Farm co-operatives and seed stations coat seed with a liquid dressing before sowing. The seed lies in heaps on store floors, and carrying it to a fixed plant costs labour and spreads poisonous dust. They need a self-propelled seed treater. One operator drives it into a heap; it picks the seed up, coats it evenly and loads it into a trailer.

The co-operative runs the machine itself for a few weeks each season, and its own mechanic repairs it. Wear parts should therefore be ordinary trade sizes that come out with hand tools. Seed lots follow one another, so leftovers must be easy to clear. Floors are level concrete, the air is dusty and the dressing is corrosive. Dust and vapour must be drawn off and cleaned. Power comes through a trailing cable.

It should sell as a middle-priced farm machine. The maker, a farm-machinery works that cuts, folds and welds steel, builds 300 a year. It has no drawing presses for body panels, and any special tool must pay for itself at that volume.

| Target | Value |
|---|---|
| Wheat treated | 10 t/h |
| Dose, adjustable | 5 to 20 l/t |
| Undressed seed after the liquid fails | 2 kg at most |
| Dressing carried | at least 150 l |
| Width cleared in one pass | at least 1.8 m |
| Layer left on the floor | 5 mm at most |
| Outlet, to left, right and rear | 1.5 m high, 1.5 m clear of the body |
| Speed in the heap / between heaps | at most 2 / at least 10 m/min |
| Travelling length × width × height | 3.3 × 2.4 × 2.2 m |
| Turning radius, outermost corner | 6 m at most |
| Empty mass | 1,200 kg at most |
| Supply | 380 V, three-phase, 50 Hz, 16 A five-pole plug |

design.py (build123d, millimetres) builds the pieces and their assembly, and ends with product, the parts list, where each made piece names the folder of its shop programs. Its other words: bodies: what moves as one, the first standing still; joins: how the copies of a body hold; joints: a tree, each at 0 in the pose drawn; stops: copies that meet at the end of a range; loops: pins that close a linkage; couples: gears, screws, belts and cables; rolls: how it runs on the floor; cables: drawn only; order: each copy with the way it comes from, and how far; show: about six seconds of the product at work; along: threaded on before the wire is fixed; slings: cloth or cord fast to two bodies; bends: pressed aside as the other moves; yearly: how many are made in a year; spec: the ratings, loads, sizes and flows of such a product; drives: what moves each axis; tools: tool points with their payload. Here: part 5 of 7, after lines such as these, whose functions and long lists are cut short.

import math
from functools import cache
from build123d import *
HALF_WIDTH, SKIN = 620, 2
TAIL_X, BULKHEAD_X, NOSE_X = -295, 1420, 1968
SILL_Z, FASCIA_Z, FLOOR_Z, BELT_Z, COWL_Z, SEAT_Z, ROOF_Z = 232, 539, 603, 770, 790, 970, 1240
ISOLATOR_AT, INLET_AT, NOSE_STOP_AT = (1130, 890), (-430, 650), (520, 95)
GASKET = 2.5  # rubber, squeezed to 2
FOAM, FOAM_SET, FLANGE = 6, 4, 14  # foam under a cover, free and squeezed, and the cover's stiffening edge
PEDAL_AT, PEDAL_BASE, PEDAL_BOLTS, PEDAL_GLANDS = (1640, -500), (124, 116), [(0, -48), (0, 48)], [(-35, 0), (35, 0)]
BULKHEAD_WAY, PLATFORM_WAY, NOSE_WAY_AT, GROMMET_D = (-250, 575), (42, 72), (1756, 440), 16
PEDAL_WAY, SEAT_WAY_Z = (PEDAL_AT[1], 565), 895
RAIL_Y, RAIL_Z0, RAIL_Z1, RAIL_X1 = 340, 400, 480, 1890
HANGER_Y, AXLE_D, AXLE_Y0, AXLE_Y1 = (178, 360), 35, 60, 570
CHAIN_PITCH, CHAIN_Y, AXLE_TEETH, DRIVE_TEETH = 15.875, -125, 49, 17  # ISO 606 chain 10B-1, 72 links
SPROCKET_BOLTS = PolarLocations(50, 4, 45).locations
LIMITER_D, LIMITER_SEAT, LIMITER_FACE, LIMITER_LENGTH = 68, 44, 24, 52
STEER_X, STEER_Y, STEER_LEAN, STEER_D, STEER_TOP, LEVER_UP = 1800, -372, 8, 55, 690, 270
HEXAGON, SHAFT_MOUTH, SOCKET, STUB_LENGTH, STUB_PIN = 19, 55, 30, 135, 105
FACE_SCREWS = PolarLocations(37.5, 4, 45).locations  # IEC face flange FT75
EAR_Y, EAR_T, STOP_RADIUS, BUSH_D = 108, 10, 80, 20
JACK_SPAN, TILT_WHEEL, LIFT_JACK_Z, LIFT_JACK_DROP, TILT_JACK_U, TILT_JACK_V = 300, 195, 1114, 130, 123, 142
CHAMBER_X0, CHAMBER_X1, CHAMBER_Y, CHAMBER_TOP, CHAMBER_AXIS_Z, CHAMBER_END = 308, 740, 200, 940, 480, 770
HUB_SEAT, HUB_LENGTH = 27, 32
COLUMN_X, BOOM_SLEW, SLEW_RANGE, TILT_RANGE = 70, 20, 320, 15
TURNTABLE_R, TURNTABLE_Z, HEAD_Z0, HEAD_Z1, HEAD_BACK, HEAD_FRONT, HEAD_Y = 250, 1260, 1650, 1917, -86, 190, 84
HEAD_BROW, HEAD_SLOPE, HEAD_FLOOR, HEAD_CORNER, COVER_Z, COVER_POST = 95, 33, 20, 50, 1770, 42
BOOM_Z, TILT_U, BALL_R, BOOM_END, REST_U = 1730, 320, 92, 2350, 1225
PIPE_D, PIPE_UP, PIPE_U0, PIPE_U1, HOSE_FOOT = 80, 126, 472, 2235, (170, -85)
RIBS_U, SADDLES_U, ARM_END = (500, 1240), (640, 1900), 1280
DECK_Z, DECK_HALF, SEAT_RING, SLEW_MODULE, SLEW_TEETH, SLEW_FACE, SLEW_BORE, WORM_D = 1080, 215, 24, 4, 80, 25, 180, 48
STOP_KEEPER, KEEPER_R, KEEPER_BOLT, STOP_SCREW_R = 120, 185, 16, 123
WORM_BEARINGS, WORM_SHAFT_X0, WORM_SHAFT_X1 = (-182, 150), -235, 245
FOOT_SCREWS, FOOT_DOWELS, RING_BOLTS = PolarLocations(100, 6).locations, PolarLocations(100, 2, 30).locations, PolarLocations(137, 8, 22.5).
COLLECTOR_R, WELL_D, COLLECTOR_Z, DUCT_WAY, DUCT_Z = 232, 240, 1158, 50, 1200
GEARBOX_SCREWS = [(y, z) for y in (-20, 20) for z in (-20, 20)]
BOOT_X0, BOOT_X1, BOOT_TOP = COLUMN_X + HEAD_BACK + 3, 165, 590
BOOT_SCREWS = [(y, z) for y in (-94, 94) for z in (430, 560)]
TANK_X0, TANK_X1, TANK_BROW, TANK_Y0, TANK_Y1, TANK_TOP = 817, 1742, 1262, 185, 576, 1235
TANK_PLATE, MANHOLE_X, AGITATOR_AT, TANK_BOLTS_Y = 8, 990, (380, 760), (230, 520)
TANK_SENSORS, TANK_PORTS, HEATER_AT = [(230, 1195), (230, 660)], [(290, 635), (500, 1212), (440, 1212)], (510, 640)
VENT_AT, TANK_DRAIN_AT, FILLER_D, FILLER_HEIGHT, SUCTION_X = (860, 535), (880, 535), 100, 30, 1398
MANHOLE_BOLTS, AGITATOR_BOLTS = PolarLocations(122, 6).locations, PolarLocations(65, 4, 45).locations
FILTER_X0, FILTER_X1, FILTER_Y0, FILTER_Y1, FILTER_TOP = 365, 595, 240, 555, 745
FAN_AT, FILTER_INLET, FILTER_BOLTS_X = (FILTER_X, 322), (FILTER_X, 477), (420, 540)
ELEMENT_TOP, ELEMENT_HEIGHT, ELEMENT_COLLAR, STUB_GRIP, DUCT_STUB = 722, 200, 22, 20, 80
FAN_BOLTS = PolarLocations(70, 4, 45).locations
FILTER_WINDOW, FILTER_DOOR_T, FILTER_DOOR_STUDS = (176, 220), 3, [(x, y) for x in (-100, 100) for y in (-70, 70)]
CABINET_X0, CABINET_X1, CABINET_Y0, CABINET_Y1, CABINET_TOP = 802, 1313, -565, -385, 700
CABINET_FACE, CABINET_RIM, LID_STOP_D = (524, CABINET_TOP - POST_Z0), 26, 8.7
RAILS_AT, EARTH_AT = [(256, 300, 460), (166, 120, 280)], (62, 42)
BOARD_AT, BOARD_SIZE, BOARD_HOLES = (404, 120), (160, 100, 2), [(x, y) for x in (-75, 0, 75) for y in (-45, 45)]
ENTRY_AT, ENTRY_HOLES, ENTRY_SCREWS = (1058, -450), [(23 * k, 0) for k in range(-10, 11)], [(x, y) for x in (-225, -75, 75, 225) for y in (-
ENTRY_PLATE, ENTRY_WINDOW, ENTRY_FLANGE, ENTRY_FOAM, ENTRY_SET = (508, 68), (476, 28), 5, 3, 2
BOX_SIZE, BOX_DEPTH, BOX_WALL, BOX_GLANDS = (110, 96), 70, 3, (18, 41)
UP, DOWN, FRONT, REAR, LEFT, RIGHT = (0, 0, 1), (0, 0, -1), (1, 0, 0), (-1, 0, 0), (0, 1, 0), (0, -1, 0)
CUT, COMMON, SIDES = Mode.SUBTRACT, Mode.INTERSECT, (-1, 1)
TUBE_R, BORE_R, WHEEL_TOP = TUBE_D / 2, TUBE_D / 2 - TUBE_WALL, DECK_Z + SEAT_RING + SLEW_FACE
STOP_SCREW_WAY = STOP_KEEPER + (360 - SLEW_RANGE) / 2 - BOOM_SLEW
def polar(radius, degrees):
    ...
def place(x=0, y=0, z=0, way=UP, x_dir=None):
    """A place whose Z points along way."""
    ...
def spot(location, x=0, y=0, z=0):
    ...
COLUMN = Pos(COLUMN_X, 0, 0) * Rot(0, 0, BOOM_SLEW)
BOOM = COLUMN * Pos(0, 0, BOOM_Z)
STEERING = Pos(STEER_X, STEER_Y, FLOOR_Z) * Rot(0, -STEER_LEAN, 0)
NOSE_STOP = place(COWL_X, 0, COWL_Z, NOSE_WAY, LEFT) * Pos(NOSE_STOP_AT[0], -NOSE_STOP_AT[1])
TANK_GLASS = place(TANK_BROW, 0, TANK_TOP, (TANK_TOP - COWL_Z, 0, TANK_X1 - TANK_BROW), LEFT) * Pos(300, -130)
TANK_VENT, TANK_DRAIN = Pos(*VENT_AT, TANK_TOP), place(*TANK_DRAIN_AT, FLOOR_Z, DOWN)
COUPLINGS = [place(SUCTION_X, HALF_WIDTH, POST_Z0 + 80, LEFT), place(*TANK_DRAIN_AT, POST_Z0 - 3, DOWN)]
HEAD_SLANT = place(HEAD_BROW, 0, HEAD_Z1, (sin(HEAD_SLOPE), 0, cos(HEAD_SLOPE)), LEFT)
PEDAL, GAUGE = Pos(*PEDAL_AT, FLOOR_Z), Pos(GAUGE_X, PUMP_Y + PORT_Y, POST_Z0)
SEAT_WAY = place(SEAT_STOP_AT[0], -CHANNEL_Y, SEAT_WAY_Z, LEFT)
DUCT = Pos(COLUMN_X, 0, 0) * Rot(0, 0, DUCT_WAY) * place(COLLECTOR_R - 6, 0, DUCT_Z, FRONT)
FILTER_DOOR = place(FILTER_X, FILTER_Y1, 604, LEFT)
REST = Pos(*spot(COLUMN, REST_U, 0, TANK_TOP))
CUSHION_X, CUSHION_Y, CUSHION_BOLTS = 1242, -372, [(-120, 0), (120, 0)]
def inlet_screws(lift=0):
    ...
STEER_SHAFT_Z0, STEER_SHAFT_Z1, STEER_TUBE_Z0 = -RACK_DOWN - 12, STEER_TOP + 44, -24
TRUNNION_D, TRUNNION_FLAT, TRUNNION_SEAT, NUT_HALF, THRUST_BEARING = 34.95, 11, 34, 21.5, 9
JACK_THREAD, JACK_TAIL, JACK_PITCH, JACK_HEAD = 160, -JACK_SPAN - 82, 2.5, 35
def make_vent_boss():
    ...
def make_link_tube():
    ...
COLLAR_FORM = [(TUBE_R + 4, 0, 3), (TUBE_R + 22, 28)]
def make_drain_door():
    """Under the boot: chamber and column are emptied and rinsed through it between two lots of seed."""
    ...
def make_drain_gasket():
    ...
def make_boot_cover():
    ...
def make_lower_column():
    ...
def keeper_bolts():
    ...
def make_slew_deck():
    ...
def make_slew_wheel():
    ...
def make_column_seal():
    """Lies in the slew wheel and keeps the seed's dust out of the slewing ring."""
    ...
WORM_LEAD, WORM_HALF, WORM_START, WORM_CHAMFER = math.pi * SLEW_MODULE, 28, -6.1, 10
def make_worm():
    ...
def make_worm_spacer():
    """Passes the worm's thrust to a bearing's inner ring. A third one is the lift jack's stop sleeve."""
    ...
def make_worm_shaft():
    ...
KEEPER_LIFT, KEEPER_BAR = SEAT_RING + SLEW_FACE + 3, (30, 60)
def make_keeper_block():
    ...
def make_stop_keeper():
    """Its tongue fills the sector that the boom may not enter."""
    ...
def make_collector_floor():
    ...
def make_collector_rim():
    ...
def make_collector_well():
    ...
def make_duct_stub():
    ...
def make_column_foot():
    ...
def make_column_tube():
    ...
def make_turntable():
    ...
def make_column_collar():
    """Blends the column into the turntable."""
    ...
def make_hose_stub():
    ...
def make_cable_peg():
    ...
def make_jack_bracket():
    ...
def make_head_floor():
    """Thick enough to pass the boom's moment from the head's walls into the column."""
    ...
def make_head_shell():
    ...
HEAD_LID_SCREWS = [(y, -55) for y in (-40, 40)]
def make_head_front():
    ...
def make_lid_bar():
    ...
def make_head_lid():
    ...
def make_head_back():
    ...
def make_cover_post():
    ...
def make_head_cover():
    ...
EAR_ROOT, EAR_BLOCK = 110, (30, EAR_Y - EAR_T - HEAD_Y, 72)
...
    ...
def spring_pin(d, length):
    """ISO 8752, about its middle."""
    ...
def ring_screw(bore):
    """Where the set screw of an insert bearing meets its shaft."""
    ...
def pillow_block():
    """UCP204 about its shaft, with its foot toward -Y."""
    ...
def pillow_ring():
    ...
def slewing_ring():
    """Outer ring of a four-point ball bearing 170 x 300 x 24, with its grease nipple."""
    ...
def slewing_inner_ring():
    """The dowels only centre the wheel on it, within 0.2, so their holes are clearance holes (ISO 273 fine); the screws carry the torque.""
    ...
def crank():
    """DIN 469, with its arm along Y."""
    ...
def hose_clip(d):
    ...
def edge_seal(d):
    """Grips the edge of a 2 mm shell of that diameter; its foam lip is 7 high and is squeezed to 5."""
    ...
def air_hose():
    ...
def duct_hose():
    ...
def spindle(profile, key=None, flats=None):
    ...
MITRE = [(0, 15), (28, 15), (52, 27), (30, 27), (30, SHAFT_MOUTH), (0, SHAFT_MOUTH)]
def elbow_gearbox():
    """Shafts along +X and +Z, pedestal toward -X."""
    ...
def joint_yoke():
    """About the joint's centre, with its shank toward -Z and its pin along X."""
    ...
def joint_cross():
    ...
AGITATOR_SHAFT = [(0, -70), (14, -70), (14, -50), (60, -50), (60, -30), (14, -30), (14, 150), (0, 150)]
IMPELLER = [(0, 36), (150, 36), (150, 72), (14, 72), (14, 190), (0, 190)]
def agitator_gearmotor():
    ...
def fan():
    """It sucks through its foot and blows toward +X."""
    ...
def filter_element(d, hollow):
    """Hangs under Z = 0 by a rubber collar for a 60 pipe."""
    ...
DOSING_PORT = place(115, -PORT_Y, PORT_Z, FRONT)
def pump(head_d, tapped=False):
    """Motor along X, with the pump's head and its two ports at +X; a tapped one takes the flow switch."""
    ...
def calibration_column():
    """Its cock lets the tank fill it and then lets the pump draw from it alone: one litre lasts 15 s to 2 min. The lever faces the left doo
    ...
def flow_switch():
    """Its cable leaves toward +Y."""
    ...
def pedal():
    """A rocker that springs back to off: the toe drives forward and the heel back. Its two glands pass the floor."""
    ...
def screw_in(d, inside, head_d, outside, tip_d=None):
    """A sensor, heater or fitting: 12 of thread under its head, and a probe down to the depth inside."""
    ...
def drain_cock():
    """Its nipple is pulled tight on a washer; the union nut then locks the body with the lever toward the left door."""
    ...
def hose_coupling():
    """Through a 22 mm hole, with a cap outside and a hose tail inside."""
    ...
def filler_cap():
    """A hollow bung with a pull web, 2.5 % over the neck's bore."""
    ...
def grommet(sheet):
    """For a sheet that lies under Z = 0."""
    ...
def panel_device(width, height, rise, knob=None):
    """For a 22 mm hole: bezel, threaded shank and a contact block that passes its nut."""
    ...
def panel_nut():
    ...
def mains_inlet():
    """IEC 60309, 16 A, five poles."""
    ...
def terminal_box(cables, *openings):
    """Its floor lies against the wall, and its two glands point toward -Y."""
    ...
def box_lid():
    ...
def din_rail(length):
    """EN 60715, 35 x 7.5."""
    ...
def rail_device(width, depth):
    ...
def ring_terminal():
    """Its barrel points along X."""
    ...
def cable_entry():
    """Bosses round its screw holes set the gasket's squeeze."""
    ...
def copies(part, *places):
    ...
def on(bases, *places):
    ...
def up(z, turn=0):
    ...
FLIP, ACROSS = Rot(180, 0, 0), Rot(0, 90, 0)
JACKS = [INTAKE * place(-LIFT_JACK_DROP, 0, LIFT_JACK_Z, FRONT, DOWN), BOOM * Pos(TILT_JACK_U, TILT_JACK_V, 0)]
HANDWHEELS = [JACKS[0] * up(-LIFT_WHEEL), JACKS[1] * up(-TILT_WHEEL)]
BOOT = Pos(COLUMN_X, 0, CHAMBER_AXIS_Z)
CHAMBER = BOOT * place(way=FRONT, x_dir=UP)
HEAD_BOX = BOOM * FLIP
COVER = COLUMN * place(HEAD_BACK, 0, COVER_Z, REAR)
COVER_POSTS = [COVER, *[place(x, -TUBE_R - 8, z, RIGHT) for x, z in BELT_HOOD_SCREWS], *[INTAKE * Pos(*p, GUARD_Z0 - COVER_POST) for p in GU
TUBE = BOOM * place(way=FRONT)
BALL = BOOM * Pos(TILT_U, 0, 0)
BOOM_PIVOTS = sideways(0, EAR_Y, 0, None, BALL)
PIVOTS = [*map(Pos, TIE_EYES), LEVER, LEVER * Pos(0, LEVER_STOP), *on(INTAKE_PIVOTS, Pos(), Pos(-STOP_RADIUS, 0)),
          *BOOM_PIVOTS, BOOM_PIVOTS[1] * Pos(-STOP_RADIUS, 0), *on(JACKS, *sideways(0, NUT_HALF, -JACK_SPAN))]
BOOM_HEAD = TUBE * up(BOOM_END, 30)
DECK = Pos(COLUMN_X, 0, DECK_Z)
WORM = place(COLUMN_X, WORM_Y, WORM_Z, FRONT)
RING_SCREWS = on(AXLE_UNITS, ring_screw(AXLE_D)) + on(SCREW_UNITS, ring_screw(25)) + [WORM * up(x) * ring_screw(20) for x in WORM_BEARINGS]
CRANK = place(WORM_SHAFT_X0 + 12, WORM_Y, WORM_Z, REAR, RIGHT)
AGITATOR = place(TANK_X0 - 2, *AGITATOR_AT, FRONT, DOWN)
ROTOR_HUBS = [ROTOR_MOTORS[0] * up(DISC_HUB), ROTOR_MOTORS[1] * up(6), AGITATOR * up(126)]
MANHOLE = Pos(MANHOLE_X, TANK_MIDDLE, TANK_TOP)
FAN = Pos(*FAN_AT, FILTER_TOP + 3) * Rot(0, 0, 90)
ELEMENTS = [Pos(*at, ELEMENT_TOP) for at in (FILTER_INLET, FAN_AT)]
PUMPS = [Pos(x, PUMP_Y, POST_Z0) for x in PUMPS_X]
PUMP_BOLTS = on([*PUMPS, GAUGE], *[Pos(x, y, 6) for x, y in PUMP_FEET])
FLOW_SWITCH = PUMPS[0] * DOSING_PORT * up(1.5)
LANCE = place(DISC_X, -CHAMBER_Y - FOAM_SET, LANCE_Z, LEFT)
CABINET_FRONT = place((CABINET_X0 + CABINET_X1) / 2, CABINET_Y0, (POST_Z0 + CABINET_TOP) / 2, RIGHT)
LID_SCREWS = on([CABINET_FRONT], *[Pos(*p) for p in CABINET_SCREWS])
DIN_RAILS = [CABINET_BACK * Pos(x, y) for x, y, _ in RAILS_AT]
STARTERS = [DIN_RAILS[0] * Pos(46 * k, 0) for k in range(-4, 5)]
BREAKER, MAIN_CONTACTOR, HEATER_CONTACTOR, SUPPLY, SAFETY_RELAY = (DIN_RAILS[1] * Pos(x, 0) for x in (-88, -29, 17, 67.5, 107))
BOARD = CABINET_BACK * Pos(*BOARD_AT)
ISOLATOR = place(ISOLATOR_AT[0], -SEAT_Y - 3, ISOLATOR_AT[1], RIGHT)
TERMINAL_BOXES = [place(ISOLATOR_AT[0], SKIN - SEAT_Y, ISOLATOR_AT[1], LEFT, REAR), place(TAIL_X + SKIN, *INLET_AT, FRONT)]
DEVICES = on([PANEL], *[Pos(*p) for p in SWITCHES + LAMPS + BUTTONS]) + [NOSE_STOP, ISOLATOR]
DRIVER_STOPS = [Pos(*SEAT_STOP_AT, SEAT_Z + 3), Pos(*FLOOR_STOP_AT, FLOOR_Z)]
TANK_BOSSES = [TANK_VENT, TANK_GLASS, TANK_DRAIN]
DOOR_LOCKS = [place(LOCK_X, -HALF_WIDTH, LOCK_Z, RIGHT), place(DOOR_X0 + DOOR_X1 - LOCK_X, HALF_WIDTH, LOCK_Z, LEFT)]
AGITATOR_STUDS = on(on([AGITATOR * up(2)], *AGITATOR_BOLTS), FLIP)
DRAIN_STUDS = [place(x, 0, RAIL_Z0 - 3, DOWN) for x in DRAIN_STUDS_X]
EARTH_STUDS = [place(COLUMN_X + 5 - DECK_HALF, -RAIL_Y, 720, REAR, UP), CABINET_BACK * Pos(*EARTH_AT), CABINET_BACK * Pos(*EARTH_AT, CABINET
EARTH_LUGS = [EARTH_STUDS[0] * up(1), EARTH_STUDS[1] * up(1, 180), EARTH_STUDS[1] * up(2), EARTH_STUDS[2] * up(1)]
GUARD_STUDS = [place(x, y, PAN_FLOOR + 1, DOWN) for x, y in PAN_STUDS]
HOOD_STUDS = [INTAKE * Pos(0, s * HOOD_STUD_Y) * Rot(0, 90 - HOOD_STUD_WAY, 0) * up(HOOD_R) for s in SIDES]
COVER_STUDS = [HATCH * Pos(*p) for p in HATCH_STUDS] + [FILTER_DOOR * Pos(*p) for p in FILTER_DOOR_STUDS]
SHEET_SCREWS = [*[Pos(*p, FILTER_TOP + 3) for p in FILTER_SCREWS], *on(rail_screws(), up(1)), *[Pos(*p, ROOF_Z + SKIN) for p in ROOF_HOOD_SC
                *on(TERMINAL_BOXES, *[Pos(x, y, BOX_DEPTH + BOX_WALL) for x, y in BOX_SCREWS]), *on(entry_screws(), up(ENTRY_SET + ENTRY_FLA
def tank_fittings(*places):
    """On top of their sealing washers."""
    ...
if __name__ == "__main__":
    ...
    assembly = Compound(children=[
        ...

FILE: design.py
        CHAMBER * up(BOOT_X1 - COLUMN_X) * make_link_tube(),  # Link tube-1
        Pos(COLUMN_X, 0, BOOT_TOP + 6) * make_lower_column(),  # Lower column-1
        Pos(BOOT_X0, 0, 0) * make_boot_cover(),  # Boot cover-1
        *copies(hex_bolt(6, 12), *[place(BOOT_X0 - 6, y, z, REAR) for y, z in BOOT_SCREWS]),  # Boot bolt
        up(RAIL_Z0 - 3 - GASKET) * make_drain_gasket(),  # Drain gasket-1
        up(RAIL_Z0 - 9) * make_drain_door(),  # Drain door-1
        *copies(elbow_gearbox(), BOOT, HEAD_BOX),  # Elbow gearbox
        *copies(spindle(MITRE, flats=[(SHAFT_MOUTH, SHAFT_MOUTH + 40)]), CHAMBER, BOOT, HEAD_BOX, TUBE),  # Elbow shaft
        *copies(hex_bolt(8, 20), *[place(BOOT_X0 - 6, y, z + CHAMBER_AXIS_Z, REAR) for y, z in GEARBOX_SCREWS]),  # Boot gearbox bolt
        DECK * make_slew_deck(),  # Slew deck-1
        DECK * slewing_ring(),  # Slewing ring-1
        COLUMN * up(DECK_Z) * slewing_inner_ring(),  # Slewing inner ring-1
        *copies(hex_bolt(10, 25), *on([DECK * up(-10)], *on(RING_BOLTS, FLIP))),  # Slewing ring bolt
        COLUMN * up(DECK_Z + SEAT_RING) * make_slew_wheel(),  # Slew wheel-1
        COLUMN * Pos(*polar(STOP_SCREW_R, STOP_SCREW_WAY), WHEEL_TOP) * cap_screw(10, 16),  # Slew stop-1
        DECK * up(SEAT_RING + 2) * make_column_seal(),  # Column seal-1
        *copies(cap_screw(8, 45), *on([COLUMN * up(DECK_Z + 12)], *on(FOOT_SCREWS, FLIP))),  # Column screw
        *copies(sleeve(8, 0, 0, 40), *on([COLUMN * up(WHEEL_TOP - 32)], *FOOT_DOWELS)),  # Column dowel
        DECK * Rot(0, 0, STOP_KEEPER) * Pos(KEEPER_R, 0) * make_keeper_block(),  # Keeper block-1
        DECK * up(KEEPER_LIFT, STOP_KEEPER) * make_stop_keeper(),  # Stop keeper-1
        *copies(hex_bolt(12, 25), *on([DECK * up(KEEPER_LIFT + 10)], *keeper_bolts())),  # Keeper bolt
        *copies(pillow_block(), *[WORM * up(x) for x in WORM_BEARINGS]),  # Worm bearing
        *copies(pillow_ring(), *[WORM * up(x) for x in WORM_BEARINGS]),  # Worm bearing ring
        *copies(sleeve(6, 0, -6, 0), *on(RING_SCREWS, up(6))),  # Ring screw
        WORM * make_worm_shaft(),  # Worm shaft-1
        WORM * make_worm(),  # Worm-1
        *copies(make_worm_spacer(), WORM * up(-WORM_HALF - 24.1) * FLIP, WORM * up(WORM_HALF + 0.1), JACKS[0] * up(TRUNNION_D / 2 - JACK_SPAN)),  # Worm spacer
        CRANK * crank(),  # Crank-1
        *copies(spring_pin(6, 30), *on([STEERING * up(STEER_SHAFT_Z0 + 36), STEERING * up(STEER_TOP + 16), *HANDWHEELS, WORM * up(-WORM_HALF - 14), CRANK], ACROSS)),  # Hub pin

        Pos(COLUMN_X, 0, COLLECTOR_Z) * make_collector_floor(),  # Collector floor-1
        Pos(COLUMN_X, 0, COLLECTOR_Z + SKIN) * make_collector_rim(),  # Collector rim-1
        Pos(COLUMN_X, 0, COLLECTOR_Z + SKIN) * make_collector_well(),  # Collector well-1
        Pos(COLUMN_X, 0, TURNTABLE_Z - 5) * edge_seal(2 * COLLECTOR_R),  # Rim seal-1
        Pos(COLUMN_X, 0, TURNTABLE_Z - 5) * edge_seal(WELL_D),  # Well seal-1
        *copies(make_duct_stub(), DUCT, *on(ELEMENTS, up(-STUB_GRIP))),  # Duct stub

        # Column and head
        COLUMN * up(WHEEL_TOP) * make_column_foot(),  # Column foot-1
        COLUMN * up(WHEEL_TOP) * make_column_tube(),  # Column tube-1
        COLUMN * up(TURNTABLE_Z) * make_turntable(),  # Turntable-1
        COLUMN * up(TURNTABLE_Z + 3 + COLLAR_FORM[-1][1]) * FLIP * make_column_collar(),  # Column collar-1
        COLUMN * Pos(*HOSE_FOOT, TURNTABLE_Z) * make_hose_stub(),  # Hose stub-1
        COLUMN * place(-TUBE_R, 0, 1510, REAR) * make_cable_peg(),  # Cable peg-1
        BOOM * Pos(TUBE_R, 0, -JACK_SPAN) * make_jack_bracket(),  # Jack bracket-1
        COLUMN * up(HEAD_Z0) * make_head_floor(),  # Head floor-1
        COLUMN * make_head_shell(),  # Head shell-1
        COLUMN * Pos(HEAD_FRONT, 0, 0) * make_head_front(),  # Head front-1
        COLUMN * place(HEAD_BACK, 0, COVER_Z, REAR, RIGHT) * make_head_back(),  # Head back-1
        COLUMN * HEAD_SLANT * make_lid_bar(),  # Lid bar-1
        *copies(make_head_ear(), *BOOM_PIVOTS),  # Head ear
        *copies(make_ear_block(), *[BOOM * Pos(EAR_ROOT + EAR_BLOCK[0] / 2, s * (HEAD_Y + EAR_BLOCK[1] / 2), 0) for s in SIDES]),  # Ear block
        TUBE * up(HEAD_FRONT + 6) * make_head_neck(),  # Head neck-1
        TUBE * up(TILT_U - BALL_FLOOR) * make_ball(),  # Ball-1
        *copies(hex_bolt(8, 25), *[BOOM * place(HEAD_BACK - 8, y, z, REAR) for y, z in GEARBOX_SCREWS]),  # Head gearbox bolt
        *copies(make_cover_post(), *COVER_POSTS),  # Cover post
        COVER * up(COVER_POST) * FLIP * make_head_cover(),  # Head cover-1
        *copies(button_screw(8, 16), *on(COVER_POSTS, up(COVER_POST + SKIN)), *DOOR_LOCKS),  # Cover screw
        COLUMN * make_head_lid(),  # Head lid-1
        *copies(button_screw(6, 10), *[COLUMN * HEAD_SLANT * Pos(x, y, 3) for x, y in HEAD_LID_SCREWS]),  # Head screw
        *copies(joint_yoke(), TUBE * up(TILT_U), TUBE * up(TILT_U, 90) * FLIP),  # Joint yoke
        TUBE * up(TILT_U) * joint_cross(),  # Joint cross-1
        COLUMN * air_hose(),  # Air hose-1
        *copies(hose_clip(PIPE_D + 5), COLUMN * Pos(*HOSE_FOOT, TURNTABLE_Z + 38), BOOM * place(PIPE_U0 + 18, 0, PIPE_UP, FRONT, LEFT)),  # Hose clip

        # Boom
        TUBE * up(TILT_U + SOCKET_FLOOR) * FLIP * make_ball_socket(),  # Ball socket-1
        TUBE * make_boom_tube(),  # Boom tube-1
        BALL * Pos(0, -EAR_Y - 7, 0) * make_boom_arm_right(),  # Boom arm right-1
        BALL * Pos(0, EAR_Y + 7, 0) * make_boom_arm_left(),  # Boom arm left-1
        BALL * Pos(0, EAR_Y + 7, 0) * make_lever_box(),  # Lever box-1
        *copies(make_arm_rib(), *[TUBE * up(u) * at for at in (Rot(0, 180, 0) * up(-6), Pos()) for u in RIBS_U]),  # Arm rib
        *copies(make_pipe_saddle(), *[TUBE * up(u) for u in SADDLES_U]),  # Pipe saddle
        BOOM * place(PIPE_U0, 0, PIPE_UP, FRONT, UP) * make_air_pipe(),  # Air pipe-1
        *copies(make_elbow_wedge(), *[BOOM * Pos(PIPE_U1 - ELBOW_R, 0, PIPE_UP - ELBOW_R) * Rot(0, 2 * k * MITRE_ANGLE, 0) * place(-WEDGE_LENGTH / 2, 0, ELBOW_R, FRONT, UP) for k in (1, 2)]),  # Elbow wedge
        BOOM * place(PIPE_U1, 0, PIPE_UP - ELBOW, DOWN) * make_downpipe(),  # Downpipe-1
        BOOM * make_spout(),  # Spout-1
        BOOM * Pos(0, TUBE_R, 0) * make_spout_cheek(),  # Spout cheek-1
        BOOM * make_spout_guard(),  # Spout guard-1
        *copies(make_spout_saddle(), *[TUBE * up(u) for u in SPOUT_SADDLES]),  # Spout saddle
        BOOM_HEAD * up(55) * FLIP * make_boom_cap(),  # Boom cap-1

        # Tank and boom rest
        Pos(TANK_X0, 0, 0) * make_tank_back(),  # Tank back-1
        *copies(make_tank_side(), Pos(0, TANK_Y0 + SKIN / 2, 0), Pos(0, TANK_Y1 - SKIN / 2, 0)),  # Tank side
        make_tank_bottom(),  # Tank bottom-1
        make_tank_roof(),  # Tank roof-1
        *copies(hex_bolt(8, 12), *[place(TANK_X0 + TANK_PLATE + 3, y, FLOOR_Z - 28, FRONT) for y in TANK_BOLTS_Y]),  # Tank bolt
        MANHOLE * make_manhole_ring(),  # Manhole ring-1
        MANHOLE * up(8) * make_manhole_gasket(),  # Manhole gasket-1
        MANHOLE * up(10) * make_manhole_lid(),  # Manhole lid-1
        *copies(hex_bolt(6, 12), *on([MANHOLE * up(13)], *MANHOLE_BOLTS)),  # Manhole bolt
        MANHOLE * up(13 - FILLER_HEIGHT) * make_filler_neck(),  # Filler neck-1
        MANHOLE * up(13) * filler_cap(),  # Filler cap-1
        *copies(make_vent_boss(), *TANK_BOSSES),  # Vent boss
        TANK_GLASS * up(7.5) * screw_in(18, 13, 22, 12),  # Sight glass-1
        TANK_DRAIN * up(7.5) * drain_cock(),  # Drain cock-1
        *copies(hose_coupling(), *COUPLINGS),  # Hose coupling
        TANK_VENT * up(7.5) * screw_in(18, 13, 22, 20),  # Breather-1
        tank_fittings(TANK_PORTS[0])[0] * screw_in(18, 100, 14, 36),  # Suction strainer-1
        *copies(screw_in(18, 13, 14, 36), *tank_fittings(*TANK_PORTS[1:])),  # Hose tail
        tank_fittings(HEATER_AT)[0] * screw_in(22, 320, 26, 50, 16),  # Heater-1
        *copies(sleeve(24, 18.2, -1.5, 0), *tank_fittings(*TANK_SENSORS, *TANK_PORTS), *on(TANK_BOSSES, up(7.5)), FLOW_SWITCH),  # Sealing washer
        tank_fittings(HEATER_AT)[0] * sleeve(28, 22.2, -1.5, 0),  # Heater washer-1
        AGITATOR * agitator_gearmotor(),  # Agitator gearmotor-1
        AGITATOR * spindle(AGITATOR_SHAFT, key=(5, 9, 128, 148)),  # Agitator shaft-1
        AGITATOR * up(2) * FLIP * make_agitator_gasket(),  # Agitator gasket-1
        *copies(weld_stud(), *AGITATOR_STUDS, *EARTH_STUDS, *DRAIN_STUDS, *GUARD_STUDS, *HOOD_STUDS, *COVER_STUDS),  # Weld stud
        *copies(nut(6, locking=True), *on(AGITATOR_STUDS, up(10)), *[at * up(z) for at, z in zip(EARTH_STUDS, (2, 3, 2))], *on(DRAIN_STUDS, up(6)),
                *on(GUARD_STUDS, up(1 + SKIN)), *on(HOOD_STUDS, up(1))),  # Stud nut
        *copies(wing_nut(), *on(COVER_STUDS[:4], up(FOAM_SET + SKIN, 90)), *on(COVER_STUDS[4:], up(FOAM_SET + FILTER_DOOR_T, 90))),  # Wing nut
        ROTOR_HUBS[2] * up(HUB_SEAT) * make_agitator_blade(),  # Agitator blade-1
        REST * make_rest_pad(),  # Rest pad-1
        REST * up(8) * make_rest_foot(),  # Rest foot-1
        REST * up(13) * make_rest_post(),  # Rest post-1
        REST * up(13 + REST_LENGTH, BOOM_SLEW) * make_rest_cradle(),  # Rest cradle-1
        *copies(make_rest_cheek(), *on([REST * up(13 + REST_LENGTH, BOOM_SLEW)], place(-22.5, 0, 0, REAR, RIGHT), place(22.5, 0, 0, FRONT))),  # Rest cheek
        *copies(hex_bolt(6, 12), *[REST * Pos(x, y, 13) for x, y in REST_BOLTS]),  # Rest bolt
        PUMPS[0] * pump(90, tapped=True),  # Dosing pump-1
        FLOW_SWITCH * flow_switch(),  # Flow switch-1
        GAUGE * calibration_column(),  # Calibration column-1
        PUMPS[1] * pump(130),  # Filling pump-1
        *copies(hex_bolt(6, 20), *PUMP_BOLTS),  # Pump bolt
        *copies(nut(6, locking=True), *on(PUMP_BOLTS, up(-9) * FLIP), *on(cabinet_bolts(), up(-5) * FLIP), *[PEDAL * Pos(*p, -3) * FLIP for p in PEDAL_BOLTS]),  # Tray nut

        # Air cleaning
        make_filter_case(),  # Filter case-1
        make_filter_side(),  # Filter side-1
        *copies(make_filter_end(), Pos(FILTER_X0, 0, 0), Pos(FILTER_X1 - SKIN, 0, 0)),  # Filter end
        FILTER_DOOR * make_filter_gasket(),  # Filter gasket-1
        FILTER_DOOR * up(FOAM_SET) * make_filter_door(),  # Filter door-1
        up(FILTER_TOP) * make_filter_lid(),  # Filter lid-1
        ELEMENTS[0] * filter_element(140, 90),  # Dust cartridge-1
        ELEMENTS[1] * filter_element(150, 62),  # Carbon cassette-1
        FAN * fan(),  # Fan-1
        FAN * spindle(IMPELLER),  # Fan impeller-1
        duct_hose(),  # Duct hose-1
        *copies(hose_clip(66), DUCT * up(DUCT_STUB - 14), Pos(*FILTER_INLET, FILTER_TOP + 23) * Rot(0, 0, 180), *on(ELEMENTS, up(-ELEMENT_COLLAR / 2))),  # Duct clip

        # Electrics
        make_cabinet(),  # Cabinet-1
        *copies(make_cabinet_end(), Pos(CABINET_X0 - SKIN, 0, 0), Pos(CABINET_X1, 0, 0)),  # Cabinet end
        CABINET_FRONT * up(-SKIN) * make_cabinet_frame(),  # Cabinet frame-1
        *copies(sleeve(LID_STOP_D, 6, 0, SKIN + FOAM_SET), *on(LID_SCREWS, up(-SKIN))),  # Lid stop
        CABINET_FRONT * make_cabinet_gasket(),  # Cabinet gasket-1
        CABINET_FRONT * up(FOAM_SET) * make_cabinet_lid(),  # Cabinet lid-1
        Pos(*ENTRY_AT, CABINET_TOP) * make_entry_gasket(),  # Entry gasket-1
        Pos(*ENTRY_AT, CABINET_TOP + ENTRY_SET) * cable_entry(),  # Cable entry-1
        *copies(tapping_screw(13), *SHEET_SCREWS),  # Sheet screw
        DIN_RAILS[0] * din_rail(RAILS_AT[0][2]),  # Starter rail-1
        DIN_RAILS[1] * din_rail(RAILS_AT[1][2]),  # Supply rail-1
        *copies(rail_device(45, 120), STARTERS[4], STARTERS[8]),  # Motor starter
        *copies(rail_device(45, 120), *STARTERS[:4], *STARTERS[6:8]),  # Small starter
        STARTERS[5] * rail_device(45, 120),  # Travel starter-1
        BREAKER * rail_device(72, 75),  # Leakage breaker-1
        *copies(rail_device(45, 90), MAIN_CONTACTOR, HEATER_CONTACTOR),  # Contactor
        SUPPLY * rail_device(54, 100),  # Power supply-1
        SAFETY_RELAY * rail_device(22.5, 110),  # Safety relay-1
        *copies(sleeve(4.2, 3, 0, 10), *[BOARD * Pos(*p, -SKIN) for p in BOARD_HOLES]),  # Standoff
        BOARD * up(8) * make_relay_board(),  # Relay board-1
        *copies(round_screw(3, 6, 5.6, 2.4), *[BOARD * Pos(*p, 8 + BOARD_SIZE[2]) for p in BOARD_HOLES]),  # Board screw
        *copies(panel_device(48, 48, 8, (-5, 5, -20, 20)), *DEVICES[:6]),  # Cam switch
        *copies(panel_device(40, 40, 30), DEVICES[6], NOSE_STOP, *DRIVER_STOPS),  # Stop button
        PEDAL * pedal(),  # Travel pedal-1
        DEVICES[7] * panel_device(30, 30, 14),  # Reset button-1
        *copies(panel_device(30, 30, 14), *DEVICES[8:12]),  # Pilot lamp
        *copies(panel_device(54, 30, 12), *DEVICES[12:15]),  # Twin button
        ISOLATOR * panel_device(66, 66, 10, (-8, 8, -50, 25)),  # Isolator-1
        *copies(panel_nut(), *on(DEVICES[:-1], up(-SKIN) * FLIP), TERMINAL_BOXES[0] * up(BOX_WALL), COUPLINGS[0] * up(-SKIN) * FLIP, COUPLINGS[1] * up(-3) * FLIP,
                LANCE * up(-SKIN) * FLIP, *on(DRIVER_STOPS, up(-3) * FLIP)),  # Panel nut
        TERMINAL_BOXES[0] * terminal_box((12, 12), (22.5, 0)),  # Isolator box-1
        TERMINAL_BOXES[1] * terminal_box((12, 4), (50, 0), (5.5, -36), (5.5, 36)),  # Inlet box-1
        *copies(box_lid(), *on(TERMINAL_BOXES, up(BOX_DEPTH))),  # Box lid
        place(TAIL_X, *INLET_AT, REAR) * mains_inlet(),  # Mains inlet-1
        *copies(ring_terminal(), *EARTH_LUGS),  # Ring terminal
        *copies(grommet(SKIN), place(BULKHEAD_X, *BULKHEAD_WAY, FRONT), place(BULKHEAD_X, *PEDAL_WAY, FRONT), SEAT_WAY),  # Grommet
        *copies(grommet(3), Pos(STEER_X, STEER_Y, FLOOR_Z) * Pos(*PLATFORM_WAY), Pos(*NOSE_WAY_AT, FLOOR_Z)),  # Floor grommet
        *copies(button_screw(5, 20), *inlet_screws(5)),  # Inlet screw
        *copies(nut(5, locking=True), *on(inlet_screws(-SKIN - BOX_WALL), FLIP)),  # Inlet nut
    ])


# ---- The product

def named(text):
    """"Post 2-4, Sill" names Post-2, Post-3, Post-4 and Sill-1."""
    names = []
    for item in text.split(", "):
        stem, _, numbers = item.rpartition(" ") if item[-1].isdigit() else (item, "", "1")
        first, _, last = numbers.partition("-")
        names += [item] if item[0] == "@" else [f"{stem}-{k}" for k in range(int(first), int(last or first) + 1)]
    return names


def made(material, finish, text):
    return {name: {"folder": name.lower().replace(" ", "_"), "material": material, "finish": finish} for name in text.split(", ")}


def bought(title, material, finish, threads=(), **grams):
    """The parts of one bought unit with their masses; its threads belong to the first."""
    return {name.replace("_", " "): {"bought": title, "material": material, "finish": finish, "grams": mass, **({"threads": list(threads)} if threads and not k else {})}
            for k, (name, mass) in enumerate(grams.items())}


def standard(sizes):
    return {name: {"bought": size} for size, text in sizes.items() for name in text.split(", ")}


def thread(d, pitch, length, *places, male=False):
    """Threads that go in at those places, against their Z."""
    return [{"male": male, "d": d, "pitch": pitch, "from": xyz(spot(at)), "to": xyz(spot(at, z=-length))} for at in places]


def xyz(vector):
    return [round(v, 5) + 0.0 for v in Vector(vector)]


def way(at, local=UP):
    return xyz(spot(at, *local) - spot(at))


def joined(how, *pairs):
    """Joins each of the first copies to each of the second."""
    return [[a, b, how] for first, second in pairs for a in named(first) for b in named(second)]


def paired(how, *pairs):
    """Joins the first copies to the second, one to one."""
    return [[a, b, how] for first, second in pairs for a, b in zip(named(first), named(second), strict=True)]


def joint(name, carrier, at, local=UP, kind="hinge", **more):
    return {"name": name, "type": kind, "on": carrier, "moves": name, "at": xyz(spot(at)), "axis": way(at, local), **more}


def loop(first, second, at, local=UP):
    return {"between": [first, second], "at": xyz(spot(at)), "axis": way(at, local)}


def couple(follows, drive, between, **how):
    return {"follows": follows, "drive": drive, "between": named(between), **how}


def stop(name, at, between):
    return {"joint": name, "at": at, "between": named(between)}


def drive(name, motor, rated, rpm):
    """An induction motor starts with 2.2 times its rated torque."""
    return {"joint": name, "by": named(motor), "rated": rated, "peak": round(2.2 * rated, 1), "speed": 6 * rpm}


def put(text, side, travel=80):
    return [{"put": named(text), "from": way(side) if isinstance(side, Location) else xyz(side), "travel": travel}]


def in_turn(text, side, travel=80):
    return [{**put(text, side, travel)[0], "put": [name]} for name in named(text)]


def each_way(text, places, travel=40):
    return [{**put(text, at, travel)[0], "put": [name]} for name, at in zip(named(text), places, strict=True)]


def by_path(text, *moves):
    return [{"put": named(text), "path": [xyz(move) for move in moves]}]


def laid(text, how="wound"):
    # Belts are laid on with their motors slid in, the chain is closed by its link, and hoses are bent into place
    return [{"put": named(text), "in_place": how}]


def group(name, *steps):
    return [{"group": name, "steps": sum(steps, [])}]


def jack(k, at, pins_from, *sleeves):
    """The screw goes up through its trunnion, the nut is run on, behind the stop sleeve if there is one, and the thrust bearing and lock nut go on last."""
    steps = put(f"Thrust trunnion {k}", way(at, LEFT), 60) + put(f"Trunnion pin {2 * k - 1}-{2 * k}", way(at, pins_from), 62)
    steps += group(f"jack screw {k}", put(f"Jack screw {k}", UP), put(f"Handwheel {k}", at, 200),
                   by_path(f"Hub pin {k + 2}", Vector(way(at, FRONT)) * 40, Vector(way(at)) * 300), put(f"Thrust washer {k}", at))
    steps += put(f"@jack screw {k}", at * FLIP) + [put(name, at * FLIP, 220)[0] for name in sleeves] + put(f"Jack nut {k}", at * FLIP, 110)
    return steps + [by_path(name, Vector(way(at)) * rise, Vector(way(at, LEFT)) * 150)[0] for name, rise in ((f"Thrust bearing {k}", 24.3), (f"Jack lock nut {k}", 15.2))]


def pivot(*numbers):
    return [step for name in ("bush", "bolt") for k in numbers for step in put(f"Pivot {name} {k}", PIVOTS[k - 1], 70 if k in (12, 13) else 30)]


def locked(*numbers):
    return [step for k in numbers for step in put(f"Ring screw {k}", RING_SCREWS[k - 1], 20)]


def conveyor(name, along, core, flights, socket, end, length, *more):
    """The flights are strung on the core pipe, and then its ends are welded in."""
    back = along * FLIP
    return group(name, put(core, along), in_turn(flights, along, length), put(socket, back), put(end, along), *more)


GREY, DARK, MOTOR_GREY, ZINC, BLACK, RUBBER = "#c8c8c4 paint", "#2a2a2a paint", "#bdbfbf paint", "zinc steel", "#1c1c1c plastic", "black rubber"
S235, S355, INOX = "mild steel S235", "structural steel S355", "stainless steel 304"
SCREW_IN = thread(18, 1, 12, Pos(), male=True)
PANEL_THREAD = thread(22, 1.5, 16, Pos(), male=True)

pieces = {
    **made(S235, GREY, "Rail, Cross member, Axle beam, Kingpin plate, Axle hanger, Drive plate, Outrigger, Tail post, Post, Door post, Sill, Belt rail, Tray, Deck leg, Floor post, "
                       "Stand post, Stand plate, Jack strut, Motor stand, Housing bracket, Rear wing right, Rear wing left, Front wing right, Front wing left, Skirt right, Skirt left, "
                       "Skirt bracket, Channel wall, Edge rail, Bulkhead, Platform, Column pad, Tank floor, Nose cover, Seat box, Seat plate, Door, Housing, Housing front, Roof tab, Tail panel, "
                       "Control panel, Side cover, Steering tube, Lever bracket, Cable anchor, Range lever, Fork web, Nut cheek, Thrust cheek, Intake tube, Neck ring, Flare half, Throat wall, Throat floor, "
                       "Canopy, Throat cheek, Foot gusset, Hood half, Hood end, Clamp bar, Outlet half, Saddle, Intake ear, Motor cheek, Guard stay, Guard band, Guard cover, End plate, "
                       "Motor base, Belt hood, Belt shield, Belt pan, Pan back, Pan front, "
                       "Chamber end, Chamber trough, Bearing spout, Hatch, Atomiser bridge, Chamber lid, Hopper base, Hopper side, Hopper back, Hopper front, Sensor boss, "
                       "Hopper side left, Wing floor, Feed tube, Feed back, Feed roof, Disc motor plate, Gate pad, Tunnel half, Bridge gable, Roof hood, Isolator plate, "
                       "Boot trough, Boot frame, Boot front, Boot top, Link tube, Lower column, Boot cover, Drain door, Slew deck, Keeper block, Collector floor, Collector rim, Collector well, "
                       "Duct stub, Column foot, Column tube, Turntable, Hose stub, Cable peg, Head floor, Head shell, Head front, Head back, Cover post, Lid bar, Head ear, Head neck, "
                       "Head lid, Boom tube, Boom arm right, Boom arm left, Lever box, Ear block, Arm rib, Pipe saddle, Air pipe, Elbow wedge, Downpipe, Spout, Spout cheek, Spout saddle, Rest foot, "
                       "Rest post, Rest cradle, Rest cheek, "
                       "Filter case, Filter side, Filter end, Filter lid, Filter door, Cabinet, Cabinet end, Cabinet frame, Cabinet lid, Intake core, Chamber core, Boom core, Column core, Neck core, Screw hanger"),
    **made("steel DC01", GREY, "Flight, End flight, Ball, Ball socket, Head cover, Boom cap, Column collar, Steering collar"),
    **made("steel DC01", DARK, "Left hand sweep, Right hand sweep"),
    **made(S235, DARK, "Gathering core, Paddle, Guard back, Spout guard, Steering foot"),
    **made(S235, "blackened steel", "Rack lug, Lug post"),
    **made(S355, GREY, "Kingpin boss, Bush seat, Drive socket, Joint socket, Stub shaft, Jack bracket"),
    **made(S355, DARK, "Rear hub, Front hub, Hub flange"),
    **made(S355, "blackened steel", "Thrust collar, Steering arm, Rack, Axle sprocket, Drive sprocket"),
    **made(S235, ZINC, "Rack guide right, Rack guide left, Tie rod, Stop keeper, Worm spacer"),
    **made("steel C45", "blackened steel", "Half shaft, Steering shaft, Pivot bush, Thrust trunnion, Jack screw, Worm, Worm shaft, Slew wheel, Small pulley"),
    **made("alloy steel 42CrMo4", "blackened steel", "Pinion, Stub axle, Kingpin"),
    **made("cast iron", "cast iron", "Large pulley"),
    **made("phosphor bronze", "bronze", "Kingpin bush, Jack nut"),
    **made(INOX, "stainless steel", "Rotor hub, Seed disc, Atomiser cup, Seed gate, Gate arm, Gate bar, Agitator blade"),
    **made(INOX, GREY, "Tank back, Tank side, Tank bottom, Tank roof, Manhole ring, Manhole lid, Filler neck, Vent boss, Rest pad"),
    **made("rubber NBR", RUBBER, "Mat, Floor strip, Manhole gasket, Agitator gasket, Drain gasket, Hopper collar"),
    **made("foam", RUBBER, "Hatch gasket, Filter gasket, Cabinet gasket, Entry gasket"),  # closed-cell EPDM
    **made("FR4", "green", "Relay board"),
    **made("felt", "felt", "Column seal"),
    # Screws in tapped holes and rivet nuts are set with medium thread-locker
    **standard({
        "ISO4017 M6x10": "Lid bolt", "ISO4017 M6x12": "Feed bolt, Boot bolt, Manhole bolt, Rest bolt", "ISO4017 M6x16": "Foot bolt", "ISO4017 M6x20": "Pump bolt",
        "ISO4017 M8x12": "Cushion bolt, Tank bolt", "ISO4017 M8x16": "Base bolt", "ISO4017 M8x20": "Skirt bolt, Steering bolt, Boot gearbox bolt",
        "ISO4017 M8x25": "Head gearbox bolt", "ISO4017 M8x30": "Motor bolt", "ISO4017 M10x20": "Drive bolt", "ISO4017 M10x25": "Pivot bolt, Screw bearing bolt, Slewing ring bolt",
        "ISO4017 M12x16": "Wheel bolt", "ISO4017 M12x25": "Keeper bolt", "ISO4017 M12x30": "Axle bearing bolt",
        "ISO7380 M5x20": "Inlet screw", "ISO7380 M6x8": "Guard screw", "ISO7380 M6x10": "Head screw", "ISO7380 M6x12": "End screw", "ISO7380 M6x16": "Panel screw, Strip screw",
        "ISO7380 M8x16": "Cover screw", "ISO4762 M5x16": "Face screw", "ISO4762 M8x12": "Rack stop", "ISO4762 M10x16": "Slew stop",
        "ISO4762 M8x45": "Column screw", "ISO2338 8x40": "Column dowel",
        "ISO4026 M6x6": "Ring screw", "ISO4026 M6x10": "Set screw", "ISO7045 M3x6": "Board screw", "TAPPING 4.8x13": "Sheet screw",
        "ISO7040 M5": "Inlet nut", "ISO7040 M6": "Tray nut, Stud nut", "ISO7040 M8": "Motor nut", "ISO7040 M12": "Jack lock nut", "ISO7040 M20": "Hub nut",
        "ISO7089 M10": "Drive washer", "ISO7089 M16": "Thrust washer", "ISO7089 M20": "Hub washer", "STANDOFF M3x10": "Standoff", "STANDOFF M6x6": "Lid stop", "DIN315 M6": "Wing nut"}),
    **bought("spring pin ISO 8752 10 x 50", "spring steel", "blackened steel", Axle_pin=20),
    **bought("spring pin ISO 8752 8 x 50", "spring steel", "blackened steel", Arm_pin=13),
    **bought("spring pin ISO 8752 8 x 50", "spring steel", "blackened steel", Pulley_pin=13),
    **bought("spring pin ISO 8752 6 x 30", "spring steel", "blackened steel", Hub_pin=4),
    **bought("spring pin ISO 8752 6 x 32", "spring steel", "blackened steel", Joint_pin=4),
    **bought("spring pin ISO 8752 6 x 50", "spring steel", "blackened steel", Trunnion_pin=7),
    **bought("knurled screw DIN 464 M8 x 12", "steel", ZINC, thread(8, 1.25, 12, Pos(), male=True), Thumb_screw=55),
    **bought("flush rivet nut M8, knurled, for an 11 hole", "steel", ZINC, thread(8, 1.25, 14, Pos()), Frame_rivet_nut=5),
    **bought("flush rivet nut M6, knurled, for a 9 hole", "steel", ZINC, thread(6, 1, 12, Pos()), Cover_rivet_nut=3),
    **bought("sintered bronze bush ISO 2795 20 x 26 x 25", "sintered bronze", "bronze", Steering_bush=36),
    **bought("shim ring DIN 988 20 x 28 x 1", "spring steel", "steel", Shim=2),
    **bought("friction washer 20 x 37 x 1", "phenolic laminate", "#5a4030 plastic", Friction_washer=1),
    **bought("disc spring DIN 2093 C40, 40 x 20.4 x 1, 2.3 high when free", "spring steel", "blackened steel", Disc_spring=7),
    **bought("sealed oval flange bearing unit ISO 3228, bore 35", "steel", MOTOR_GREY, Axle_bearing=900, Axle_bearing_ring=230),
    **bought("sealed oval flange bearing unit ISO 3228, bore 25", "steel", MOTOR_GREY, Screw_bearing=470, Screw_bearing_ring=110),
    **bought("sealed pillow block bearing UCP204", "steel", MOTOR_GREY, Worm_bearing=540, Worm_bearing_ring=60),
    **bought("tapered roller bearing 30205", "steel", "steel", Wheel_bearing=90, Wheel_bearing_cone=60),
    **bought("sealed ball bearing 61907-2RS, 35 x 55 x 10", "steel", "steel", Hanger_bearing=50, Hanger_bearing_ring=30),

    **bought("sealed four-point slewing ring bearing 170 x 300 x 24, 4 kN m", "steel", "steel", thread(10, 1.5, SEAT_RING - 3, *on(RING_BOLTS, FLIP)), Slewing_ring=3300, Slewing_inner_ring=4000),
    **bought("thrust ball bearing 51101, 12 x 26 x 9", "steel", "steel", Thrust_bearing=22),
    **bought("shaft seal 35 x 52 x 7", "rubber NBR", RUBBER, Hub_seal=12),
    **bought("grease cap 52", "steel", DARK, Grease_cap=50),
    **bought("disc wheel 3.50-10, four bolts", "steel", DARK, Wheel=4400),
    **bought("tyre 145 R10 C, 8 ply, 490 across, 500 kg", "rubber", RUBBER, Tyre=6500),
    **bought("roller chain 10B-1", "steel", "blackened steel", Chain=1050),
    **bought("friction torque limiter 68 x 52, bore 24, set to 200 N m", "steel", "blackened steel",
             thread(LIMITER_SEAT - 2, 1.5, 20, up(LIMITER_LENGTH), male=True) + thread(6, 1, 10, place(-LIMITER_SEAT / 2, 0, 8, REAR)), Limiter_hub=570, Limiter_nut=270),
    **bought("cogged wedge belt XPA 982", "rubber", RUBBER, Belt=110),
    **bought("bevel differential gearbox, 1200 N m", "steel", MOTOR_GREY, thread(10, 1.5, 14, *[p * up(-CHAIN_Y - 4) for p in SPROCKET_BOLTS]), Differential=9000, Side_gear=2200),
    **bought("two-speed worm gearbox 60:1 and 430:1 with motor 380 V 0.37 kW 1400 rpm and spring-applied brake 4 N m", "cast iron", MOTOR_GREY,
             Travel_gearmotor=25800, Travel_rotor=2000, Travel_output=1500, Range_selector=120),
    **bought("induction motor 380 V 1.5 kW 1420 rpm, frame 90L", "cast iron", MOTOR_GREY, Intake_motor=17000, Intake_rotor=5500),
    **bought("induction motor 380 V 2.2 kW 1420 rpm, GOST frame 90L", "cast iron", MOTOR_GREY, Discharge_motor=20000, Discharge_rotor=6000),
    **bought("induction motor 380 V 0.18 kW 880 rpm with spring-applied brake 4 N m, GOST frame 63, sealed shaft 173 long", "aluminium", MOTOR_GREY, thread(5, 0.8, 12, *FACE_SCREWS),
             Disc_motor=5700, Disc_rotor=1580),
    **bought("induction motor 380 V 0.37 kW 2750 rpm, GOST frame 63, sealed shaft", "aluminium", MOTOR_GREY, thread(5, 0.8, 12, *FACE_SCREWS), Atomiser_motor=4000, Atomiser_rotor=1300),
    **bought("agitator gear motor 380 V 0.12 kW 280 rpm with shaft seal", "aluminium", MOTOR_GREY, Agitator_gearmotor=6500, Agitator_shaft=700),
    **bought("fan motor 380 V 0.25 kW 2750 rpm with radial impeller and volute", "aluminium", MOTOR_GREY, thread(6, 1, 6, *on(FAN_BOLTS, FLIP)), Fan=6500, Fan_impeller=1200),
    **bought("T bevel gearbox 2:1, 60 N m, hexagon shafts 19", "cast iron", DARK, Foot_gearbox=5000, Foot_input=700, Foot_output=900),
    **bought("bevel gearbox 1:1, 60 N m, 120 N m peak, hexagon shafts 19", "cast iron", MOTOR_GREY, thread(8, 1.25, 18, *[place(BOOT_X0 - COLUMN_X, y, z, REAR) for y, z in GEARBOX_SCREWS]),
             Elbow_gearbox=3400, Elbow_shaft=400),
    **bought("universal joint 48, hexagon shanks 19", "steel", "blackened steel", Joint_yoke=360, Joint_cross=90),
    **bought("diaphragm dosing pump 380 V 0.12 kW, 0.5 to 4 l/min, with built-in relief valve 4 bar", "aluminium", MOTOR_GREY, thread(18, 1, 14, DOSING_PORT), Dosing_pump=9000),
    **bought("flow switch M18 x 1, 24 V, closes above 0.3 l/min, with swivel body and hose tail", INOX, "stainless steel", SCREW_IN, Flow_switch=220),
    **bought("calibration column 1 l, graduated, on a three-way cock with foot and hose tails", "PVC", "#d8d8c8 plastic", Calibration_column=900),
    **bought("filling pump 380 V 0.25 kW, 40 l/min", "aluminium", MOTOR_GREY, Filling_pump=9500),
    **bought("steering wheel 400, steel hub and spokes under moulded rubber", "steel", BLACK, Steering_wheel=1700),
    **bought("handwheel DIN 950 160", "cast iron", DARK, Handwheel=900),
    **bought("crank handle DIN 469 180", "cast iron", GREY, Crank=700),
    **bought("lever grip for 16 x 5 flat", "rubber", RUBBER, Lever_grip=60),
    **bought("seat cushion 400 x 430 on a board", "plywood", BLACK, thread(8, 1.25, 14, *[place(x, y, 0, DOWN) for x, y in CUSHION_BOLTS]), Seat_cushion=3000),
    **bought("push-on edge seal for 2 mm sheet, foam lip with slip coat, 1455 long", "foam", RUBBER, Rim_seal=85),
    **bought("push-on edge seal for 2 mm sheet, foam lip with slip coat, 750 long", "foam", RUBBER, Well_seal=44),
    **bought("spiral hose 80", "rubber", RUBBER, Air_hose=1000),
    **bought("spiral hose 60", "rubber", RUBBER, Duct_hose=600),
    **bought("dust filter cartridge 140 x 200 with rubber collar for a 60 pipe", "PP", "white plastic", Dust_cartridge=600),
    **bought("activated carbon cassette 150 x 200 with rubber collar for a 60 pipe", "steel", ZINC, Carbon_cassette=2200),
    **bought("capacitive level sensor M18, 24 V", "PBT", BLACK, SCREW_IN, Level_sensor=70),
    **bought("bulkhead injection lance M22 x 1.5, 8 x 172, tip bent 90 degrees, with 0.5 bar check valve", INOX, "stainless steel", PANEL_THREAD, Lance=170),
    **bought("grommet 16 for 2 mm sheet", "rubber", RUBBER, Grommet=1.6),
    **bought("grommet 16 for 3 mm sheet", "rubber", RUBBER, Floor_grommet=1.8),
    **bought("worm-drive hose clip 70 to 90", INOX, "stainless steel", Hose_clip=22),
    **bought("worm-drive hose clip 50 to 70", INOX, "stainless steel", Duct_clip=17),
    **bought("breather M18 x 1", "PA6", BLACK, SCREW_IN, Breather=15),
    **bought("hose tail M18 x 1 for 13", INOX, "stainless steel", SCREW_IN, Hose_tail=60),
    **bought("suction strainer M18 x 1, 16 x 100, with hose tail for 13", INOX, "stainless steel", SCREW_IN, Suction_strainer=110),
    **bought("sight glass M18 x 1", "PA6", BLACK, SCREW_IN, Sight_glass=10),
    **bought("ball valve M18 x 1 with union nut and hose tail for 16", INOX, "stainless steel", SCREW_IN, Drain_cock=220),
    **bought("bulkhead hose coupling M22 x 1.5 with cap", "PP", BLACK, PANEL_THREAD, Hose_coupling=28),
    **bought("push-in plug for a 100 x 2 pipe", "rubber", "#c8c8c4 plastic", Filler_cap=90),
    **bought("bonded sealing washer M18", INOX, "stainless steel", Sealing_washer=2),
    **bought("bonded sealing washer M22", INOX, "stainless steel", Heater_washer=3),
    **bought("flanged weld stud M6 x 20", INOX, "stainless steel", thread(6, 1, 18.5, up(20), male=True), Weld_stud=4),
    **bought("ring terminal M6 for 2.5 mm2", "copper", "tin", Ring_terminal=2),
    **bought("screw-in heater M22 x 1.5, 220 V 600 W with thermostat and thermal fuse", INOX, "stainless steel", thread(22, 1.5, 12, Pos(), male=True), Heater=450),
    **bought("cable entry plate, 21 sealed ways", "PA6", BLACK, Cable_entry=250),
    **bought("rail EN 60715 35 x 7.5 x 460", "steel", ZINC, Starter_rail=160),
    **bought("rail EN 60715 35 x 7.5 x 280", "steel", ZINC, Supply_rail=100),
    **bought("motor starter 380 V, overload and phase-loss release 1.5 to 6 A, make and trip contacts, coil 24 V", "PA6", "#d0d0d0 plastic", Motor_starter=600),
    **bought("motor starter 380 V, overload and phase-loss release 0.35 to 1.4 A, make and trip contacts, coil 24 V", "PA6", "#d0d0d0 plastic", Small_starter=550),
    **bought("reversing motor starter 380 V, overload and phase-loss release 0.35 to 1.4 A, coil 24 V", "PA6", "#d0d0d0 plastic", Travel_starter=600),
    **bought("earth-leakage circuit breaker, 4 poles, 16 A 30 mA", "PA6", "#d0d0d0 plastic", Leakage_breaker=450),
    **bought("contactor 380 V 18 A, coil 24 V", "PA6", "#d0d0d0 plastic", Contactor=380),
    **bought("power supply 220 V to 24 V 2.5 A with fuse", "PA6", "#d0d0d0 plastic", Power_supply=350),
    **bought("safety relay 24 V, two channels, monitored reset", "PA6", "#d8c020 plastic", Safety_relay=190),
    **bought("push button 22 mm, 1 make contact", "PA6", "#383838 plastic", PANEL_THREAD, Reset_button=30),
    **bought("terminal box IP65 110 x 96 x 70 with two cable glands, bored for a switch", "ABS", "#d0d0d0 plastic", Isolator_box=150),
    **bought("terminal box IP65 110 x 96 x 70 with two cable glands, bored for an inlet", "ABS", "#d0d0d0 plastic", Inlet_box=150),
    **bought("lid with seal for terminal box 110 x 96", "ABS", "#d0d0d0 plastic", Box_lid=34),
    **bought("cam switch 22 mm, 3 positions, 3 poles", "PA6", BLACK, PANEL_THREAD, Cam_switch=90),
    **bought("emergency stop button 22 mm, 2 break contacts", "PA6", "#401414 plastic", PANEL_THREAD, Stop_button=60),
    **bought("rocker foot switch 24 V, forward, off and back, spring return to off, IP67", "aluminium", DARK, Travel_pedal=700),
    **bought("pilot lamp 22 mm, 24 V", "PC", "#383838 plastic", PANEL_THREAD, Pilot_lamp=25),
    **bought("twin push button 22 mm, start and stop", "PA6", "#8a8a8a plastic", PANEL_THREAD, Twin_button=50),
    **bought("lockable isolator switch 22 mm, 4 poles, 380 V 25 A", "PA6", BLACK, PANEL_THREAD, Isolator=200),
    **bought("fixing nut M22 x 1.5", "PA6", BLACK, thread(22, 1.5, 6, up(6)), Panel_nut=3),
    **bought("appliance inlet IEC 60309, 5 poles, 380 V 16 A", "PA6", "#802020 plastic", Mains_inlet=180),
}
for name, bore in (("Axle bearing ring", AXLE_D), ("Screw bearing ring", 25), ("Worm bearing ring", 20)):
    pieces[name]["threads"] = thread(6, 1, 0.15 * bore, ring_screw(bore) * up(0.15 * bore))
pieces["Limiter nut"]["threads"] = thread(LIMITER_SEAT - 2, 1.5, 18, up(18))
pieces["Jack screw"]["threads"] = thread(20, JACK_PITCH, JACK_THREAD, up(JACK_TAIL + JACK_THREAD), male=True)
pieces["Jack nut"]["threads"] = thread(20, JACK_PITCH, 35, place(17.5, 0, 0, FRONT)) + thread(10, 1.5, 11, up(NUT_HALF), FLIP * up(NUT_HALF))

bodies = {
    "frame": "Rail 1-2",
    "differential": "Differential, Axle sprocket, Drive bolt 5-8",
    "right rear wheel": "Side gear 1, Half shaft 1, Rear hub 1, Axle pin 1-2, Axle bearing ring 1-2, Ring screw 1-2, Hub flange 1, Wheel 1, Tyre 1, Wheel bolt 1-4",
    "left rear wheel": "Side gear 2, Half shaft 2, Rear hub 2, Axle pin 3-4, Axle bearing ring 3-4, Ring screw 3-4, Hub flange 2, Wheel 2, Tyre 2, Wheel bolt 5-8",
    "travel output": "Travel output, Limiter hub, Limiter nut, Drive sprocket, Set screw 1",
    "travel rotor": "Travel rotor",
    "range selector": "Range selector",
    "range lever": "Range lever, Lever grip",
    "steering wheel": "Steering shaft, Pinion, Steering wheel, Hub pin 1-2",
    "rack": "Rack, Rack lug, Lug post 1-2, Rack stop 1-2, Pivot bush 1-2, Pivot bolt 1-2, Shim 1-2",
    "right tie rod": "Tie rod 1",
    "left tie rod": "Tie rod 2",
    "right knuckle": "Stub axle 1, Kingpin 1, Thrust collar 1, Steering arm 1, Arm pin 1, Arm pin 3, Wheel bearing cone 1-2, Hub washer 1, Hub nut 1, Pivot bush 3, Pivot bolt 3, Shim 3",
    "left knuckle": "Stub axle 2, Kingpin 2, Thrust collar 2, Steering arm 2, Arm pin 2, Arm pin 4, Wheel bearing cone 3-4, Hub washer 2, Hub nut 2, Pivot bush 4, Pivot bolt 4, Shim 4",
    "right front wheel": "Front hub 1, Hub seal 1, Wheel bearing 1-2, Grease cap 1, Hub flange 3, Wheel 3, Tyre 3, Wheel bolt 9-12",
    "left front wheel": "Front hub 2, Hub seal 2, Wheel bearing 3-4, Grease cap 2, Hub flange 4, Wheel 4, Tyre 4, Wheel bolt 13-16",
    "intake": "Intake tube, Neck ring, Flare half 1-2, Throat wall, Throat floor, Canopy, Throat cheek 1-2, Foot gusset, Hood half 1-2, Hood end 1-2, Floor strip 1-2, Clamp bar 1-2, "
              "Strip screw 1-10, Outlet half 1-2, Saddle 1-3, Intake ear 1-2, Motor cheek 1-2, Guard stay, Guard band, Guard cover, Guard screw 1-4, Foot gearbox, Foot bolt 1-4, "
              "Guard back, Cover post 4-5, Cover screw 4-5, Weld stud 14-15, Stud nut 14-15, "
              "End plate 1, End screw 1-3, Screw bearing 1, Screw bearing 4-5, Screw bearing bolt 1-2, Screw bearing bolt 7-10, Motor base 1, Base bolt 1-4, Motor bolt 1-4, "
              "Motor nut 1-4, Intake motor, Belt 1, Pivot bush 7-10, Pivot bolt 7-10, Fork web 2, Thrust cheek 1-2",
    "intake screw": "Foot input, Intake core, Drive socket 1, Stub shaft 1, Flight 1-18, Screw bearing ring 1, Ring screw 5, Large pulley 1, Pulley pin 1",
    "intake rotor": "Intake rotor, Small pulley 1, Set screw 2",
    "gathering screws": "Foot output, Gathering core 1-2, Drive socket 4-5, Stub shaft 4-5, Left hand sweep 1-5, Right hand sweep 1-5, Paddle 1-4, Screw bearing ring 4-5, Ring screw 8-9",
    "lift nut": "Jack nut 1, Worm spacer 3, Pivot bush 14-15, Pivot bolt 14-15",
